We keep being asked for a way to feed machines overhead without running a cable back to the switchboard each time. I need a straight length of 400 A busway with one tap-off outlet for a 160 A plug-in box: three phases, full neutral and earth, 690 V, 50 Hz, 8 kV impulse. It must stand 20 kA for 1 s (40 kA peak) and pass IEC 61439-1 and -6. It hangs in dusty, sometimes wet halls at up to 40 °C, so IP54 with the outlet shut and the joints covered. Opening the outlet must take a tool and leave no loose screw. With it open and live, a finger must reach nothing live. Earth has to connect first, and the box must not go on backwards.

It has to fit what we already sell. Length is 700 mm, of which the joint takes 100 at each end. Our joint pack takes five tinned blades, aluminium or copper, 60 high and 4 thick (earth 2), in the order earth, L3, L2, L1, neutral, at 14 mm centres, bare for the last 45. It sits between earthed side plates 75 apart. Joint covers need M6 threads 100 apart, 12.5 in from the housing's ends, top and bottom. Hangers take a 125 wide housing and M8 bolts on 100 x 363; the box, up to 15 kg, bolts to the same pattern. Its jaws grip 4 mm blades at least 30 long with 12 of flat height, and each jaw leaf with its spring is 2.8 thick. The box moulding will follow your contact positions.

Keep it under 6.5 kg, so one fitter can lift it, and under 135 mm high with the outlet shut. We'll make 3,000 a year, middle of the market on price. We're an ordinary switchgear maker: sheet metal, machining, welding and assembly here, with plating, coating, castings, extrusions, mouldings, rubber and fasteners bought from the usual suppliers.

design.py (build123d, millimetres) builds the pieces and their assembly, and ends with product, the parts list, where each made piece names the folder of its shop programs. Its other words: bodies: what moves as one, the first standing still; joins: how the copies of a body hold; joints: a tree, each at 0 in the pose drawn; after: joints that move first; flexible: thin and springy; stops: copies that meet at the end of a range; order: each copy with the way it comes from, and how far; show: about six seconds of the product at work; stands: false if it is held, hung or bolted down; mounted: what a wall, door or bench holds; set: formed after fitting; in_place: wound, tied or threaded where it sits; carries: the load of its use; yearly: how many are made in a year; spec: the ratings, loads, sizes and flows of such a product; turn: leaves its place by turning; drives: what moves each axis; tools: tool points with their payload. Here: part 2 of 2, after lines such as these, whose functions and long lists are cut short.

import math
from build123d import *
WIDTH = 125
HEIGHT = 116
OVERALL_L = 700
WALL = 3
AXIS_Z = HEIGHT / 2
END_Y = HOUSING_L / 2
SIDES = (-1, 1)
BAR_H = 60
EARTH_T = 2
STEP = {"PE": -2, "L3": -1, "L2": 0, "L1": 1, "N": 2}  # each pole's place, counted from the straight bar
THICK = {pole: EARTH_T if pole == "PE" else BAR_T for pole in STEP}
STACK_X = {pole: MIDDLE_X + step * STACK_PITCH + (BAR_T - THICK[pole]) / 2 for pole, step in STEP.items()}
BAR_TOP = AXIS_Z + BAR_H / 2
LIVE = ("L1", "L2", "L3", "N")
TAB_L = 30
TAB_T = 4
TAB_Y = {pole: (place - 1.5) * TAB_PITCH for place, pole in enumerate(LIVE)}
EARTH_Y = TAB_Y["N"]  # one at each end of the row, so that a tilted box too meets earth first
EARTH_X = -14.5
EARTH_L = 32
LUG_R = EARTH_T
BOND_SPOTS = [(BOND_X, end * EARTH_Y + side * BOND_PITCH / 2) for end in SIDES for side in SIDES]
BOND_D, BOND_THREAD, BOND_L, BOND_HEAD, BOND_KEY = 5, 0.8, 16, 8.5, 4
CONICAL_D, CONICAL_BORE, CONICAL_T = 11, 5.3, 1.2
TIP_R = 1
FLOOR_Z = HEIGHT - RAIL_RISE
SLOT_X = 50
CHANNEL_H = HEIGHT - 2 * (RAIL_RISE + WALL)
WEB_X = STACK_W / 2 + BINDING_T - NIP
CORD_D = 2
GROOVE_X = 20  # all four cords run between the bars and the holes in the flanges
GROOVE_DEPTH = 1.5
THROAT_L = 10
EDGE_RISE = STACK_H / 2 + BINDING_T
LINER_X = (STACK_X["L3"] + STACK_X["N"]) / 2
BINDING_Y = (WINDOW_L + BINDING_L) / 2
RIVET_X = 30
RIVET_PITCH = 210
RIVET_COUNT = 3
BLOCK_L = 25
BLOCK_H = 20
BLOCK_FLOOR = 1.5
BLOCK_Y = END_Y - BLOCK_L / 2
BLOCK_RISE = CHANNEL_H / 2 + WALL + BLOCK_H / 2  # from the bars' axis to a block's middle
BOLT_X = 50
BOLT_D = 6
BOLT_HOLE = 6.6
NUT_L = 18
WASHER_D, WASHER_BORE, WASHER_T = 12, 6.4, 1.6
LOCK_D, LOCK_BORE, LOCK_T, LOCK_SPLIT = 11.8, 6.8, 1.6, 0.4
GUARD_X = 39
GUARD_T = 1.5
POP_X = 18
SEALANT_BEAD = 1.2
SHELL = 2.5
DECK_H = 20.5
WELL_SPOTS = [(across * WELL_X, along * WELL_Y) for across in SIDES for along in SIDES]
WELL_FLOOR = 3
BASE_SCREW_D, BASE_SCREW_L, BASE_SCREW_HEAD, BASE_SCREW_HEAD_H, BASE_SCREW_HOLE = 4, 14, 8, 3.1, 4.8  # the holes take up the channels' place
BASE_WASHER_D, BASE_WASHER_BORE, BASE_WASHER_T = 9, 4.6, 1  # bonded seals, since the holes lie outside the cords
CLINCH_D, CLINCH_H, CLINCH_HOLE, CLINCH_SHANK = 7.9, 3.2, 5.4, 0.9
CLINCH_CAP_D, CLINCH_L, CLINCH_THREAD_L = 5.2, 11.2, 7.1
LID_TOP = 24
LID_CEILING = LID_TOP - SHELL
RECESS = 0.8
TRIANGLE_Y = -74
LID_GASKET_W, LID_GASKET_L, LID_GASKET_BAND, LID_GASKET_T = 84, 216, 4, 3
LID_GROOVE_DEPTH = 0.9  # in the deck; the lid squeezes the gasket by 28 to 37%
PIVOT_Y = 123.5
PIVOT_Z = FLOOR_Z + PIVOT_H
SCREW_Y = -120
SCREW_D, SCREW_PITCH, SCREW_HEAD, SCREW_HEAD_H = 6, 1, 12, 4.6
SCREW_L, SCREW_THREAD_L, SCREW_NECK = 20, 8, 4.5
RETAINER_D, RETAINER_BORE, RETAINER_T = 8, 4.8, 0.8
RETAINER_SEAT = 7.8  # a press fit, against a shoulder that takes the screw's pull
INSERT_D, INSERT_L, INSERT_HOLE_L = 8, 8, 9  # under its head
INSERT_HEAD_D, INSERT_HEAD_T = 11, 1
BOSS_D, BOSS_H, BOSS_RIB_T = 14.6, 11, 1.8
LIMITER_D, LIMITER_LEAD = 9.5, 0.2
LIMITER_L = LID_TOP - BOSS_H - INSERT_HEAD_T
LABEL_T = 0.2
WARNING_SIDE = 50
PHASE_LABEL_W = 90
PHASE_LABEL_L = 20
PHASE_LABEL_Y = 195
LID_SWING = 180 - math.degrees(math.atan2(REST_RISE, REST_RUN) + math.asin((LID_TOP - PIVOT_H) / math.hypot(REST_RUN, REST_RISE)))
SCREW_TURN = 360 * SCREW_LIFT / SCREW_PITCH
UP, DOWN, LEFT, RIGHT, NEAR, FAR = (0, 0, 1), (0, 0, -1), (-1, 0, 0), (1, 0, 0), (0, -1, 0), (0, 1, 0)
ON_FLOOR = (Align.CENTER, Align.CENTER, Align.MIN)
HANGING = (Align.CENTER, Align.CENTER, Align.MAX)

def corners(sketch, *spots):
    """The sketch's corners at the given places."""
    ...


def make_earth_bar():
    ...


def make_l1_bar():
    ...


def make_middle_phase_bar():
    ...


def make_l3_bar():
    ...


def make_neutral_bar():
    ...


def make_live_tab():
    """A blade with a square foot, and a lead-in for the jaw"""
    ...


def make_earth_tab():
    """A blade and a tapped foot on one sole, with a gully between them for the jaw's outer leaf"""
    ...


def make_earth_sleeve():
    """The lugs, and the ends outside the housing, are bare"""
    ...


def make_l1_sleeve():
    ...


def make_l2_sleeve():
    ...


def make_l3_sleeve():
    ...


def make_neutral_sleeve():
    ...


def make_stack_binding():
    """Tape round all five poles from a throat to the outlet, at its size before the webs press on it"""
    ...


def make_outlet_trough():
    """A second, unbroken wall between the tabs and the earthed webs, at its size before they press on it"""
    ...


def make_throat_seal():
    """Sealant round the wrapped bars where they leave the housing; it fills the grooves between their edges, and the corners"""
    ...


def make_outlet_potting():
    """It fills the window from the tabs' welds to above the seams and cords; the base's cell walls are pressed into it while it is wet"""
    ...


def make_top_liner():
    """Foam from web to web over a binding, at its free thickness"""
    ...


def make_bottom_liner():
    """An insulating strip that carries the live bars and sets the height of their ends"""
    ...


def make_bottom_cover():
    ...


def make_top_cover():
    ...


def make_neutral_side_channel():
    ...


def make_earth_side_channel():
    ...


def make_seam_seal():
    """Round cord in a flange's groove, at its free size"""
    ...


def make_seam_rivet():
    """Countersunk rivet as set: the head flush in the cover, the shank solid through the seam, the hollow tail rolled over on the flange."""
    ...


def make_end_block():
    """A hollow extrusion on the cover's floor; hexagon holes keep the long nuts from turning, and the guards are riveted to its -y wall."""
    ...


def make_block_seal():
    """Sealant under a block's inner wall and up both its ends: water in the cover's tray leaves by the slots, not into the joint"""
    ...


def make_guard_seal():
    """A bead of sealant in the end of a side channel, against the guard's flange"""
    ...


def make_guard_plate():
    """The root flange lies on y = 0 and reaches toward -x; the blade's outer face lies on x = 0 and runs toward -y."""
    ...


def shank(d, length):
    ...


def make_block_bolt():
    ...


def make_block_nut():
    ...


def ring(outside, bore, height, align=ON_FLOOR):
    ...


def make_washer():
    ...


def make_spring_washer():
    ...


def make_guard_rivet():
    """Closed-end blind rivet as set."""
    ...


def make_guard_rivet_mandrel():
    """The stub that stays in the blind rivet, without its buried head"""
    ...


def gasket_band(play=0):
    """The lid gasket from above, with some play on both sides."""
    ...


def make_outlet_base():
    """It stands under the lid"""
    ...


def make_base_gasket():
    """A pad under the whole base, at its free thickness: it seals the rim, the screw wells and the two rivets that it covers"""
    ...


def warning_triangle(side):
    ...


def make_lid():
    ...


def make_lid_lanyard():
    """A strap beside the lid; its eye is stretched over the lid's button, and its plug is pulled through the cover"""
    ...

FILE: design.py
def make_compression_limiter():
    """A knurled bush that stops on the insert and sets the gasket's squeeze; the undone thread draws back into it, up to the retainer"""
    with BuildPart() as bush:
        add(ring(LIMITER_D, BOLT_HOLE, LIMITER_L, HANGING))
        with Locations((0, 0, -SHELL)):
            Cylinder(RETAINER_SEAT / 2, LIMITER_L, align=HANGING, mode=Mode.SUBTRACT)
        chamfer(bush.edges(Select.LAST).group_by(Axis.Z)[0], LIMITER_LEAD)
    return bush.part


def make_lid_gasket():
    """In the deck's groove round the slots and screw wells, at its free thickness"""
    with BuildPart() as gasket:
        with BuildSketch():
            add(gasket_band())
        extrude(amount=LID_GASKET_T)
    return gasket.part


def pan_screw(d, length, head_d, head_h):
    """Pan head screw with a domed crown and a cross recess."""
    with BuildPart() as screw:
        with BuildSketch(Plane.XZ) as head:
            with BuildLine():
                Polyline((0, head_h), (0, 0), (head_d / 2, 0), (head_d / 2, head_h / 2))
                TangentArc((0, head_h), (head_d / 2, head_h / 2), tangent=(1, 0))
            make_face()
            fillet(corners(head, (head_d / 2, head_h / 2)), head_h / 4)
        revolve(axis=Axis.Z)
        with BuildSketch(Plane.XZ, Plane.YZ):
            Polygon((-0.1 * head_d, 0.3 * head_h), (0.1 * head_d, 0.3 * head_h), (0.3 * head_d, head_h), (-0.3 * head_d, head_h), align=None)
        extrude(amount=d / 10, both=True, mode=Mode.SUBTRACT)
        with Locations((0, 0, head_h)):
            Cone(0.05 * head_d, 0.16 * head_d, 0.7 * head_h, align=HANGING, mode=Mode.SUBTRACT)
        add(shank(d, length))
    return screw.part


def make_base_screw():
    return pan_screw(BASE_SCREW_D, BASE_SCREW_L, BASE_SCREW_HEAD, BASE_SCREW_HEAD_H)


def make_base_washer():
    return ring(BASE_WASHER_D, BASE_WASHER_BORE, BASE_WASHER_T)


def make_base_nut():
    """Its closed end keeps water out of the screw's hole"""
    with BuildPart() as nut:
        Cylinder(CLINCH_D / 2, CLINCH_H, align=ON_FLOOR)
        with Locations((0, 0, -CLINCH_SHANK)):
            Cylinder(CLINCH_HOLE / 2, CLINCH_SHANK, align=ON_FLOOR)
            Cylinder(CLINCH_CAP_D / 2, CLINCH_L, align=ON_FLOOR)
            Cylinder(BASE_SCREW_D / 2, CLINCH_THREAD_L, align=ON_FLOOR, mode=Mode.SUBTRACT)
        fillet(nut.edges().group_by(Axis.Z)[-1], TIP_R)
    return nut.part


def make_earth_screw():
    with BuildPart() as screw:
        add(shank(BOND_D, BOND_L))
        Cylinder(BOND_HEAD / 2, BOND_D, align=ON_FLOOR)
        chamfer(screw.edges().group_by(Axis.Z)[-1], BOND_D / 10)
        with BuildSketch(Plane.XY.offset(BOND_D)):
            RegularPolygon(BOND_KEY / 2, 6, major_radius=False)
        extrude(amount=-0.55 * BOND_D, mode=Mode.SUBTRACT)
    return screw.part


def make_earth_washer():
    """Conical spring washer, pressed flat by its screw."""
    return ring(CONICAL_D, CONICAL_BORE, CONICAL_T)


def make_lid_screw():
    with BuildPart() as screw:
        add(pan_screw(SCREW_D, SCREW_L, SCREW_HEAD, SCREW_HEAD_H))
        add(ring(SCREW_HEAD, SCREW_NECK, SCREW_L - SCREW_THREAD_L, HANGING), mode=Mode.SUBTRACT)  # the neck of a captive screw
    return screw.part


def make_screw_retainer():
    """A springy washer that is wound over the lid screw's thread onto its neck"""
    return ring(RETAINER_D, RETAINER_BORE, RETAINER_T, HANGING)


def make_lid_insert():
    """At the size of its hole, without the knurl that melts into the boss"""
    with BuildPart() as insert:
        Cylinder(INSERT_D / 2, INSERT_L, align=HANGING)
        Cylinder(INSERT_HEAD_D / 2, INSERT_HEAD_T, align=ON_FLOOR)
        Hole(SCREW_D / 2)
    return insert.part


def make_warning_label():
    with BuildPart() as label:
        with BuildSketch():
            add(warning_triangle(WARNING_SIDE))
        extrude(amount=LABEL_T)
    return label.part


def make_phase_label():
    with BuildPart() as label:
        with BuildSketch():
            RectangleRounded(PHASE_LABEL_W, PHASE_LABEL_L, TIP_R)
        extrude(amount=LABEL_T)
    return label.part


# ---------------------------------------------------------------- places

CENTRE = Pos(0, 0, AXIS_Z)
END_FOR_END = Rot(0, 0, 180)
UPSIDE_DOWN = Rot(0, 180, 0)
FACES = [CENTRE, CENTRE * UPSIDE_DOWN]  # top, bottom
QUARTERS = [face * turn for face in FACES for turn in (Rot(), END_FOR_END)]  # top near, top far, bottom near, bottom far
BLOCKS = [quarter * Pos(0, -BLOCK_Y, BLOCK_RISE) for quarter in QUARTERS]
BOLT_SEATS = [quarter * Pos(side * BOLT_X, -BLOCK_Y, CHANNEL_H / 2) * UPSIDE_DOWN for quarter in QUARTERS for side in SIDES]
POP_SEATS = [block * Pos(side * POP_X, -BLOCK_L / 2 - GUARD_T, 0) * Rot(90, 0, 0) for block in BLOCKS for side in SIDES]
RIVET_SEATS = [face * Pos(0, 0, CHANNEL_H / 2 + WALL) * spot for face in FACES for spot in GridLocations(2 * RIVET_X, RIVET_PITCH, 2, RIVET_COUNT)]
BOND_SEATS = [CENTRE * Pos(x, y, CHANNEL_H / 2 - WALL) * UPSIDE_DOWN for x, y in BOND_SPOTS]
WELL_SEATS = [Pos(x, y, FLOOR_Z + WELL_FLOOR) for x, y in WELL_SPOTS]
BAR_AT = {pole: Pos(STACK_X[pole], 0, AXIS_Z) for pole in STEP}
CHANNELS = [CENTRE * turn * Pos(WEB_X, 0, 0) for turn in (Rot(), END_FOR_END)]  # neutral side, earth side

if __name__ == "__main__":
    live_tab, earth_tab, binding = make_live_tab(), make_earth_tab(), make_stack_binding()
    block_seal, guard_seal = make_block_seal(), make_guard_seal()
    throat_seal, seam_seal, seam_rivet = make_throat_seal(), make_seam_seal(), make_seam_rivet()
    end_block, guard_plate, guard_rivet, mandrel = make_end_block(), make_guard_plate(), make_guard_rivet(), make_guard_rivet_mandrel()
    block_bolt, block_nut, washer, spring_washer = make_block_bolt(), make_block_nut(), make_washer(), make_spring_washer()
    base_screw, base_washer, base_nut = make_base_screw(), make_base_washer(), make_base_nut()
    earth_screw, earth_washer, top_liner, phase_label = make_earth_screw(), make_earth_washer(), make_top_liner(), make_phase_label()
    assembly = Compound(children=[
        FACES[1] * Pos(0, 0, CHANNEL_H / 2) * make_bottom_cover(),  # Bottom cover-1
        FACES[0] * Pos(0, 0, CHANNEL_H / 2) * make_top_cover(),  # Top cover-1
        CHANNELS[0] * make_neutral_side_channel(),  # Neutral side channel-1
        CHANNELS[1] * make_earth_side_channel(),  # Earth side channel-1
        *[CENTRE * Pos(side * GROOVE_X, 0, level * (CHANNEL_H / 2 - GROOVE_DEPTH + CORD_D / 2)) * seam_seal for side in SIDES for level in SIDES],  # Seam seal
        *[seat * seam_rivet for seat in RIVET_SEATS],  # Seam rivet
        BAR_AT["PE"] * make_earth_bar(),  # Earth bar-1
        BAR_AT["L1"] * make_l1_bar(),  # L1 bar-1
        BAR_AT["L2"] * make_middle_phase_bar(),  # Middle phase bar-1
        BAR_AT["L3"] * make_l3_bar(),  # L3 bar-1
        BAR_AT["N"] * make_neutral_bar(),  # Neutral bar-1
        BAR_AT["PE"] * make_earth_sleeve(),  # Earth sleeve-1
        BAR_AT["L1"] * make_l1_sleeve(),  # L1 sleeve-1
        BAR_AT["L2"] * make_l2_sleeve(),  # L2 sleeve-1
        BAR_AT["L3"] * make_l3_sleeve(),  # L3 sleeve-1
        BAR_AT["N"] * make_neutral_sleeve(),  # Neutral sleeve-1
        *[Pos(STACK_X[pole], TAB_Y[pole], BAR_TOP) * live_tab for pole in LIVE],  # Live tab
        *[Pos(EARTH_X, end * EARTH_Y, BAR_TOP + LUG_R + EARTH_T) * earth_tab for end in SIDES],  # Earth tab
        *[CENTRE * Pos(0, end * BINDING_Y, 0) * binding for end in SIDES],  # Stack binding
        CENTRE * make_outlet_trough(),  # Outlet trough-1
        *[CENTRE * Pos(0, end * (END_Y - THROAT_L / 2), 0) * throat_seal for end in SIDES],  # Throat seal
        FACES[1] * Pos(-LINER_X, 0, EDGE_RISE) * make_bottom_liner(),  # Bottom liner-1
        *[FACES[0] * Pos(0, end * BINDING_Y, EDGE_RISE) * top_liner for end in SIDES],  # Top liner
        *[seat * earth_washer for seat in BOND_SEATS],  # Earth washer
        *[seat * Pos(0, 0, CONICAL_T) * earth_screw for seat in BOND_SEATS],  # Earth screw
        *[block * end_block for block in BLOCKS],  # End block
        *[block * Pos(side * BOLT_X, 0, BLOCK_FLOOR - BLOCK_H / 2) * block_nut for block in BLOCKS for side in SIDES],  # Block nut
        *[seat * washer for seat in BOLT_SEATS],  # Washer
        *[seat * Pos(0, 0, WASHER_T) * spring_washer for seat in BOLT_SEATS],  # Spring washer
        *[seat * Pos(0, 0, WASHER_T + LOCK_T) * block_bolt for seat in BOLT_SEATS],  # Block bolt
        *[quarter * Pos(GUARD_X, -END_Y, 0) * guard_plate for quarter in QUARTERS],  # Guard plate
        *[seat * guard_rivet for seat in POP_SEATS],  # Guard rivet
        *[seat * mandrel for seat in POP_SEATS],  # Guard rivet mandrel
        *[block * block_seal for block in BLOCKS],  # Block seal
        *[channel * Pos(0, end * (END_Y - SEALANT_BEAD / 2), 0) * guard_seal for channel in CHANNELS for end in SIDES],  # Guard seal
        CENTRE * make_outlet_potting(),  # Outlet potting-1
        Pos(0, 0, FLOOR_Z) * make_base_gasket(),  # Base gasket-1
        Pos(0, 0, FLOOR_Z) * make_outlet_base(),  # Outlet base-1
        *[CENTRE * Pos(x, y, CHANNEL_H / 2 - WALL) * UPSIDE_DOWN * base_nut for x, y in WELL_SPOTS],  # Base nut
        *[seat * base_washer for seat in WELL_SEATS],  # Base washer
        *[seat * Pos(0, 0, BASE_WASHER_T) * base_screw for seat in WELL_SEATS],  # Base screw
        Pos(0, SCREW_Y, FLOOR_Z + BOSS_H) * make_lid_insert(),  # Lid insert-1
        Pos(0, 0, FLOOR_Z) * make_lid(),  # Lid-1
        Pos(0, 0, FLOOR_Z) * make_lid_lanyard(),  # Lid lanyard-1
        Pos(0, SCREW_Y, FLOOR_Z + LID_TOP) * make_compression_limiter(),  # Compression limiter-1
        Pos(0, 0, FLOOR_Z + DECK_H - LID_GROOVE_DEPTH) * make_lid_gasket(),  # Lid gasket-1
        Pos(0, SCREW_Y, FLOOR_Z + LID_TOP) * make_lid_screw(),  # Lid screw-1
        Pos(0, SCREW_Y, FLOOR_Z + LID_CEILING) * make_screw_retainer(),  # Screw retainer-1
        Pos(0, TRIANGLE_Y, FLOOR_Z + LID_TOP - RECESS) * make_warning_label(),  # Warning label-1
        *[Pos(0, end * PHASE_LABEL_Y, FLOOR_Z) * phase_label for end in SIDES],  # Phase label
    ])


# ---------------------------------------------------------------- product


def copies(name, *numbers):
    return [f"{name}-{number}" for number in numbers]


def made(material, finish, *names, **words):
    return {name: {"folder": name.lower().replace(" ", "_"), "material": material, "finish": finish, **words} for name in names}


def put(names, way, travel):
    return {"put": names, "from": way, "travel": travel}


PAINT = "#a3a28e paint"
POLYESTER = "#b9bec2 plastic"
BLIND_RIVET = "closed-end blind rivet ISO 15976 4.8 x 9.5, dome, zinc steel, grip 3 to 5"

# Each pole's bar, tab and sleeve. The bars carry 690 V, 400 A from joint to joint, the tabs 160 A to the plug-in box; there are no wires.
# The feeder's breaker protects the bars, and the box has its own. The open outlet is IPXXB: live metal lies 6.5 down, under a finger bar between slits of 6.
# An earth fault returns along the earth bar (120 mm2), which its two bolted lugs (128 mm2) bond to the housing and to the earth tabs.
POLES = {
    "PE": ("Earth bar-1", "Earth tab-1", "Earth sleeve-1"),
    "L1": ("L1 bar-1", "Live tab-1", "L1 sleeve-1"),
    "L2": ("Middle phase bar-1", "Live tab-2", "L2 sleeve-1"),
    "L3": ("L3 bar-1", "Live tab-3", "L3 sleeve-1"),
    "N": ("Neutral bar-1", "Live tab-4", "Neutral sleeve-1"),
}
SLEEVES = [film for _, _, film in POLES.values()]

product = {
    "name": "Sandwich busway section with tap-off outlet, 400 A, five wires",
    "yearly": 3000,
    "pieces": {
        **made("aluminium 6063-T6", PAINT, "Bottom cover", "Top cover", "Neutral side channel", "Earth side channel"),
        **made("aluminium 6101-T6", "tin", "L1 bar", "Middle phase bar", "L3 bar", "Neutral bar", "Live tab", "Earth tab"),
        **made("aluminium 1350", "tin", "Earth bar"),
        # All windings are class B polyester film
        **made("insulation winding", POLYESTER, "Earth sleeve", "L2 sleeve", "Stack binding", flexible=True),
        # Straight, slit sleeves, whose flaps the tabs turn up, and which take the bends of their bars as they are shrunk on
        **made("insulation winding", POLYESTER, "L1 sleeve", "L3 sleeve", "Neutral sleeve", flexible=True, set=True),
        **made("polyester film", POLYESTER, "Outlet trough", flexible=True),
        **made("GPO-3 laminate", "#a3372c plastic", "Bottom liner"),
        **made("cast polyurethane", "#4a4b46 plastic", "Throat seal", "Block seal", "Guard seal"),  # elastic polyurethane sealant from a gun
        **made("cast polyurethane", "#4a4b46 plastic", "Outlet potting"),  # a thixotropic electrical grade, class B, V0, CTI 600
        **made("rubber EPDM", "black rubber", "Seam seal"),
        **made("rubber EPDM", "black rubber", "Lid lanyard", flexible=True),  # an insulating grade
        **made("foam", "black rubber", "Top liner", "Base gasket", "Lid gasket"),  # self-adhesive closed-cell EPDM
        **made("aluminium 6063-T6", "aluminium", "End block"),
        **made("aluminium 5052-H32", "tin", "Guard plate"),
        **made("PBT-GF30 V0", "#272b34 plastic", "Outlet base", "Lid"),
        **made("brass C360", "brass", "Compression limiter"),
        **made("polyester film", "#e9d34f plastic", "Warning label"),
        **made("polyester film", "clear", "Phase label"),
        "Seam rivet": {"bought": "semi-tubular rivet 5 x 12, countersunk head 8.8, bore 3.5 x 6, steel, as set", "material": "zinc steel", "finish": PAINT,
                       "grams": 1.7, "set": True},  # painted once set
        "Block bolt": {"bought": "ISO4017 M6x16", "finish": "zinc steel"},
        "Block nut": {"bought": "coupling nut DIN 6334 M6 x 18", "material": "zinc steel", "finish": "zinc steel", "grams": 8.2,
                      "threads": [{"male": False, "d": BOLT_D, "pitch": 1, "from": [0, 0, 0], "to": [0, 0, NUT_L]}]},
        "Washer": {"bought": "ISO7089 M6", "finish": "zinc steel"},
        "Spring washer": {"bought": "spring lock washer M6, DIN 127 B, 6.1 x 11.8 x 1.6", "material": "zinc steel", "finish": "zinc steel", "grams": 0.86},
        "Guard rivet": {"bought": BLIND_RIVET, "material": "zinc steel", "finish": "zinc steel", "grams": 1.7, "set": True},
        "Guard rivet mandrel": {"bought": BLIND_RIVET, "material": "mild steel", "finish": "zinc steel", "grams": 0.5},
        "Earth screw": {"bought": f"ISO4762 M{BOND_D}x{BOND_L}", "finish": "zinc steel"},
        "Earth washer": {"bought": "conical spring washer DIN 6796 M5, 5.3 x 11 x 1.2", "material": "spring steel", "finish": "zinc steel", "grams": 0.69},
        "Base screw": {"bought": f"ISO7045 M{BASE_SCREW_D}x{BASE_SCREW_L}", "finish": "zinc steel"},
        "Base washer": {"bought": "bonded seal M4, 4.6 x 9 x 1, steel washer with a nitrile lip", "material": "zinc steel", "finish": "zinc steel", "grams": 0.3},
        "Base nut": {"bought": "self-clinching blind nut M4, closed end, 7.9 x 11.2, for a hole of 5.4", "material": "zinc steel", "finish": "zinc steel", "grams": 1.8,
                     "threads": [{"male": False, "d": BASE_SCREW_D, "pitch": 0.7, "from": [0, 0, -CLINCH_SHANK], "to": [0, 0, CLINCH_THREAD_L - CLINCH_SHANK]}]},
        "Lid screw": {"bought": "captive pan head screw M6 x 20, cross recess, thread 8 long, neck 4.5", "material": "zinc steel", "finish": "zinc steel", "grams": 6,
                      "threads": [{"male": True, "d": SCREW_D, "pitch": SCREW_PITCH, "from": [0, 0, SCREW_THREAD_L - SCREW_L], "to": [0, 0, -SCREW_L]}]},
        "Screw retainer": {"bought": "retaining washer for captive screws M6, 4.8 x 8 x 0.8, nylon", "material": "PA6", "finish": "white plastic", "flexible": True, "grams": 0.03},
        "Lid insert": {"bought": "headed heat-set insert M6, 8 long under a head of 11 x 1, knurl 8.7, for a hole of 8", "material": "brass", "finish": "brass", "grams": 2.5,
                       "threads": [{"male": False, "d": SCREW_D, "pitch": SCREW_PITCH, "from": [0, 0, INSERT_HEAD_T], "to": [0, 0, -INSERT_L]}]},
    },
    "bodies": {
        "housing": ["Bottom cover-1"],
        "lid": ["Lid-1", "Compression limiter-1", "Warning label-1", "Screw retainer-1"],
        "lid screw": ["Lid screw-1"],
    },
    "joins": [
        # Square butt welds, TIG from both sides through the whole 4 x 30, dressed flush before tinning and wrapping
        *[[tab, bar, "weld"] for pole, (bar, tab, _) in POLES.items() if pole in LIVE],
        *[[film, bar, "glue"] for bar, _, film in POLES.values()],  # the film is lined with hot-melt adhesive
        *[[band, film, "glue"] for band in copies("Stack binding", 1, 2) + copies("Throat seal", 1, 2) for film in SLEEVES],
        *[["Outlet trough-1", film, "glue"] for film in ("Earth sleeve-1", "Neutral sleeve-1")],
        *[[strip, f"Stack binding-{end}", "glue"] for end in (1, 2) for strip in ("Bottom liner-1", f"Top liner-{end}")],
        *[[f"Block seal-{block}", f"End block-{block}", "glue"] for block in (1, 2, 3, 4)],
        *[[seal, "Neutral side channel-1", "glue"] for seal in copies("Guard seal", 1, 2)],
        *[[seal, "Earth side channel-1", "glue"] for seal in copies("Guard seal", 3, 4)],
        # The nuts are clinched: the flange flows into an undercut of their shanks
        *[[nut, "Earth side channel-1", "press"] for nut in copies("Base nut", 1, 2)],
        *[[nut, "Neutral side channel-1", "press"] for nut in copies("Base nut", 3, 4)],
        *[[seal, "Earth side channel-1", "glue"] for seal in copies("Seam seal", 1, 2)],
        *[[seal, "Neutral side channel-1", "glue"] for seal in copies("Seam seal", 3, 4)],
        *[[label, "Top cover-1", "glue"] for label in copies("Phase label", 1, 2)],
        *[["Outlet potting-1", other, "glue"] for other in ("Top cover-1", "Neutral side channel-1", "Earth side channel-1", "Outlet trough-1", "Earth bar-1")],
        *[["Outlet potting-1", other, "glue"] for other in SLEEVES + copies("Live tab", 1, 2, 3, 4)],
        ["Base gasket-1", "Top cover-1", "glue"],
        ["Lid gasket-1", "Outlet base-1", "glue"],
        ["Warning label-1", "Lid-1", "glue"],
        ["Lid insert-1", "Outlet base-1", "press"],  # its knurl is melted in
        ["Lid-1", "Compression limiter-1", "overmould"],
        ["Screw retainer-1", "Compression limiter-1", "press"],
        *[[rivet, "Earth side channel-1", "stake"] for rivet in copies("Seam rivet", 1, 2, 3, 10, 11, 12)],
        *[[rivet, "Neutral side channel-1", "stake"] for rivet in copies("Seam rivet", *range(4, 10))],
        # The blind rivets are upset by their mandrels
        *[[rivet, f"End block-{block}", "stake"] for block in (1, 2, 3, 4) for rivet in copies("Guard rivet", 2 * block - 1, 2 * block)],
        *[[f"Guard rivet-{number}", f"Guard rivet mandrel-{number}", "crimp"] for number in range(1, len(POP_SEATS) + 1)],
        ["Lid-1", "Outlet base-1", "snap"],
        ["Lid lanyard-1", "Top cover-1", "snap"],
    ],
    "joints": [
        {"name": "lid", "type": "hinge", "on": "housing", "moves": "lid", "at": [0, PIVOT_Y, PIVOT_Z], "axis": LEFT, "range": [0, LID_SWING], "after": {"lid screw": SCREW_TURN}},
        {"name": "lid screw", "type": "screw", "on": "lid", "moves": "lid screw", "at": [0, SCREW_Y, FLOOR_Z + LID_TOP], "axis": UP, "pitch": SCREW_PITCH, "range": [0, SCREW_TURN]},
    ],
    "stops": [
        {"joint": "lid", "at": 0, "between": ["Compression limiter-1", "Lid insert-1"]},
        {"joint": "lid", "at": LID_SWING, "between": ["Lid-1", "End block-2"]},
        {"joint": "lid screw", "at": 0, "between": ["Lid screw-1", "Compression limiter-1"]},
        {"joint": "lid screw", "at": SCREW_TURN, "between": ["Lid screw-1", "Screw retainer-1"]},
    ],
    "order": [
        *[{"group": pole, "steps": [
            {"put": [bar]},
            *([put([tab], UP, 30)] if pole in LIVE else []),
            {"put": [film], "in_place": "wound"},  # a live sleeve is dropped over the tab, sprung round the bar and shrunk
        ]} for pole, (bar, tab, film) in POLES.items()],
        {"group": "stack", "steps": [
            {"put": ["@L2"]},
            put(["@L1"], RIGHT, 60),
            put(["@N"], RIGHT, 60),
            put(["@L3"], LEFT, 60),
            put(["@PE"], LEFT, 60),
            {"put": copies("Stack binding", 1, 2), "in_place": "wound"},
            put(["Outlet trough-1"], DOWN, 70),
            put(copies("Top liner", 1, 2), UP, 30),
            put(["Bottom liner-1"], DOWN, 30),
            {"put": copies("Throat seal", 1, 2), "in_place": "poured"}]},  # laid on all round; the housing closes on it while it is wet
        {"group": "earth side", "steps": [
            {"put": ["Earth side channel-1"]}, put(copies("Base nut", 1, 2), DOWN, 20), put(["Seam seal-1"], DOWN, 20), put(["Seam seal-2"], UP, 20)]},
        {"group": "neutral side", "steps": [
            {"put": ["Neutral side channel-1"]}, put(copies("Base nut", 3, 4), DOWN, 20), put(["Seam seal-3"], DOWN, 20), put(["Seam seal-4"], UP, 20)]},
        {"group": "core", "steps": [
            {"put": ["@stack"]},
            put(["@earth side"], LEFT, 60),
            put(copies("Earth tab", 1, 2), UP, 30),
            *[put(copies(name, 1, 2, 3, 4), DOWN, 25) for name in ("Earth washer", "Earth screw")],  # sealant fills their holes and threads
            put(["@neutral side"], RIGHT, 60)]},
        {"put": ["Bottom cover-1"]},
        put(["@core"], UP, 60),
        put(["Top cover-1"], UP, 60),
        # The closing jig centres the covers and pushes on the flanges' edges until the webs clamp the stack with 5 kN, whatever its width.
        # Under that load the flanges are drilled through the covers' holes, and the rivets are set; their play is less than the nip.
        put(copies("Seam rivet", *range(1, 7)), UP, 40),
        put(copies("Seam rivet", *range(7, 13)), DOWN, 40),
        put(copies("End block", 1, 3), NEAR, 130),
        put(copies("End block", 2, 4), FAR, 130),
        put(copies("Block nut", 1, 2, 3, 4), UP, 30),
        *[put(copies(name, 1, 2, 3, 4), DOWN, 25) for name in ("Washer", "Spring washer", "Block bolt")],
        put(copies("Block nut", 5, 6, 7, 8), DOWN, 30),
        *[put(copies(name, 5, 6, 7, 8), UP, 25) for name in ("Washer", "Spring washer", "Block bolt")],
        put(copies("Guard plate", 1, 4), RIGHT, 80),
        put(copies("Guard plate", 2, 3), LEFT, 80),
        put(copies("Guard rivet", 1, 2, 5, 6) + copies("Guard rivet mandrel", 1, 2, 5, 6), NEAR, 120),
        put(copies("Guard rivet", 3, 4, 7, 8) + copies("Guard rivet mandrel", 3, 4, 7, 8), FAR, 120),
        *[{"put": copies(name, 1, 2, 3, 4), "in_place": "poured"} for name in ("Block seal", "Guard seal")],
        put(["Base gasket-1"], UP, 40),
        {"put": ["Outlet potting-1"], "in_place": "poured"},
        {"group": "base", "steps": [{"put": ["Outlet base-1"]}, put(["Lid insert-1"], UP, 30), put(["Lid gasket-1"], UP, 20)]},
        put(["@base"], UP, 40),  # its cell walls are waxed, so that it lifts out of the cured potting
        *[put(copies(name, 1, 2, 3, 4), UP, 40) for name in ("Base washer", "Base screw")],  # to 0.4 N m; the screws have a locking patch
        {"group": "lid", "steps": [{"put": ["Compression limiter-1"]}, put(["Lid-1"], UP, 30), put(["Warning label-1"], UP, 20), put(["Screw retainer-1"], DOWN, 30)]},
        {"put": ["@lid"], "turn": {"at": [0, PIVOT_Y, PIVOT_Z], "axis": LEFT, "angle": 90}, "path": [[0, 20, 0], [0, 0, 40]]},
        put(["Lid screw-1"], UP, 30),
        put(["Lid lanyard-1"], UP, 40),  # its rubber gives way over the lid's button and through the cover's hole
        put(copies("Phase label", 1, 2), UP, 40),
    ],
    "show": [
        {"move": {"lid screw": SCREW_TURN}, "seconds": 1.2},
        {"move": {"lid": LID_SWING}, "seconds": 1.8},
        {"move": {"lid": LID_SWING}, "seconds": 1},
        {"move": {"lid": 0}, "seconds": 1.5},
        {"move": {"lid screw": 0}, "seconds": 1},
    ],
    "drives": [],
    "stands": False, "mounted": ["Bottom cover-1"],  # in use it is bolted to hangers; in store it lies on its rails
    "tools": [{"on": "Top cover-1", "at": [0, 0, HEIGHT], "payload_kg": 15}],  # a 160 A plug-in box
    "carries": [{"on": ["Top cover-1"], "newtons": 900}],  # the 90 kg heavy load of IEC 61439-6
    # The bars carry 1.7 A/mm2, the tabs and their welds 1.33. Bare tabs keep 14 in air and along the potting, round the foot of a cell wall; 8 kV asks for 8 in air.
    # Bare ends keep 10 between poles and 8.5 from neutral to guard. They are live only in the joint pack, whose insulating plates stand in these gaps and locate the guards.
    # At 40 kA peak the bars push each web outward with 6.9 kN, of which a middle rivet takes 1.7 (90 MPa in shear, 115 on its hole). A seam rivet's tail rolls at 4.5 kN; its seat bears 7.6.
    # IP54 needs the joint covers on and the lid shut; throats, end blocks and guards are sealed.
    "spec": {
        "size": [WIDTH, OVERALL_L, FLOOR_Z + LID_TOP + SCREW_HEAD_H],
        "grams": 5800,
        "volts": 690, "amps": 400, "hz": 50, "ka": 20, "bil_kv": 8, "watts_lost": 50, "cooling": "AN", "ip": "IP54",
        "loads": [{"in": "Lid-1", "bar": 0.02}],
        "mates": [
            *[[bar, f"joint pack blade {BAR_H}x{THICK[pole]}"] for pole, (bar, _, _) in POLES.items()],
            *[[tab, f"tap-off blade {TAB_L if pole in LIVE else EARTH_L}x{TAB_T}"] for pole, (_, tab, _) in POLES.items()],
            *[[nut, "M6"] for nut in copies("Block nut", 1, 3)],
            ["Bottom cover-1", f"holes {2 * SLOT_X}"],  # each cover has four slots for M8, on 100 x 363
            ["Top cover-1", f"holes {2 * SLOT_X}"],
        ],
        "swap": {"pull": UP, "grip": "Top cover-1", "release": "joint pack bolts", "live": False, "tools": True},
    },
}
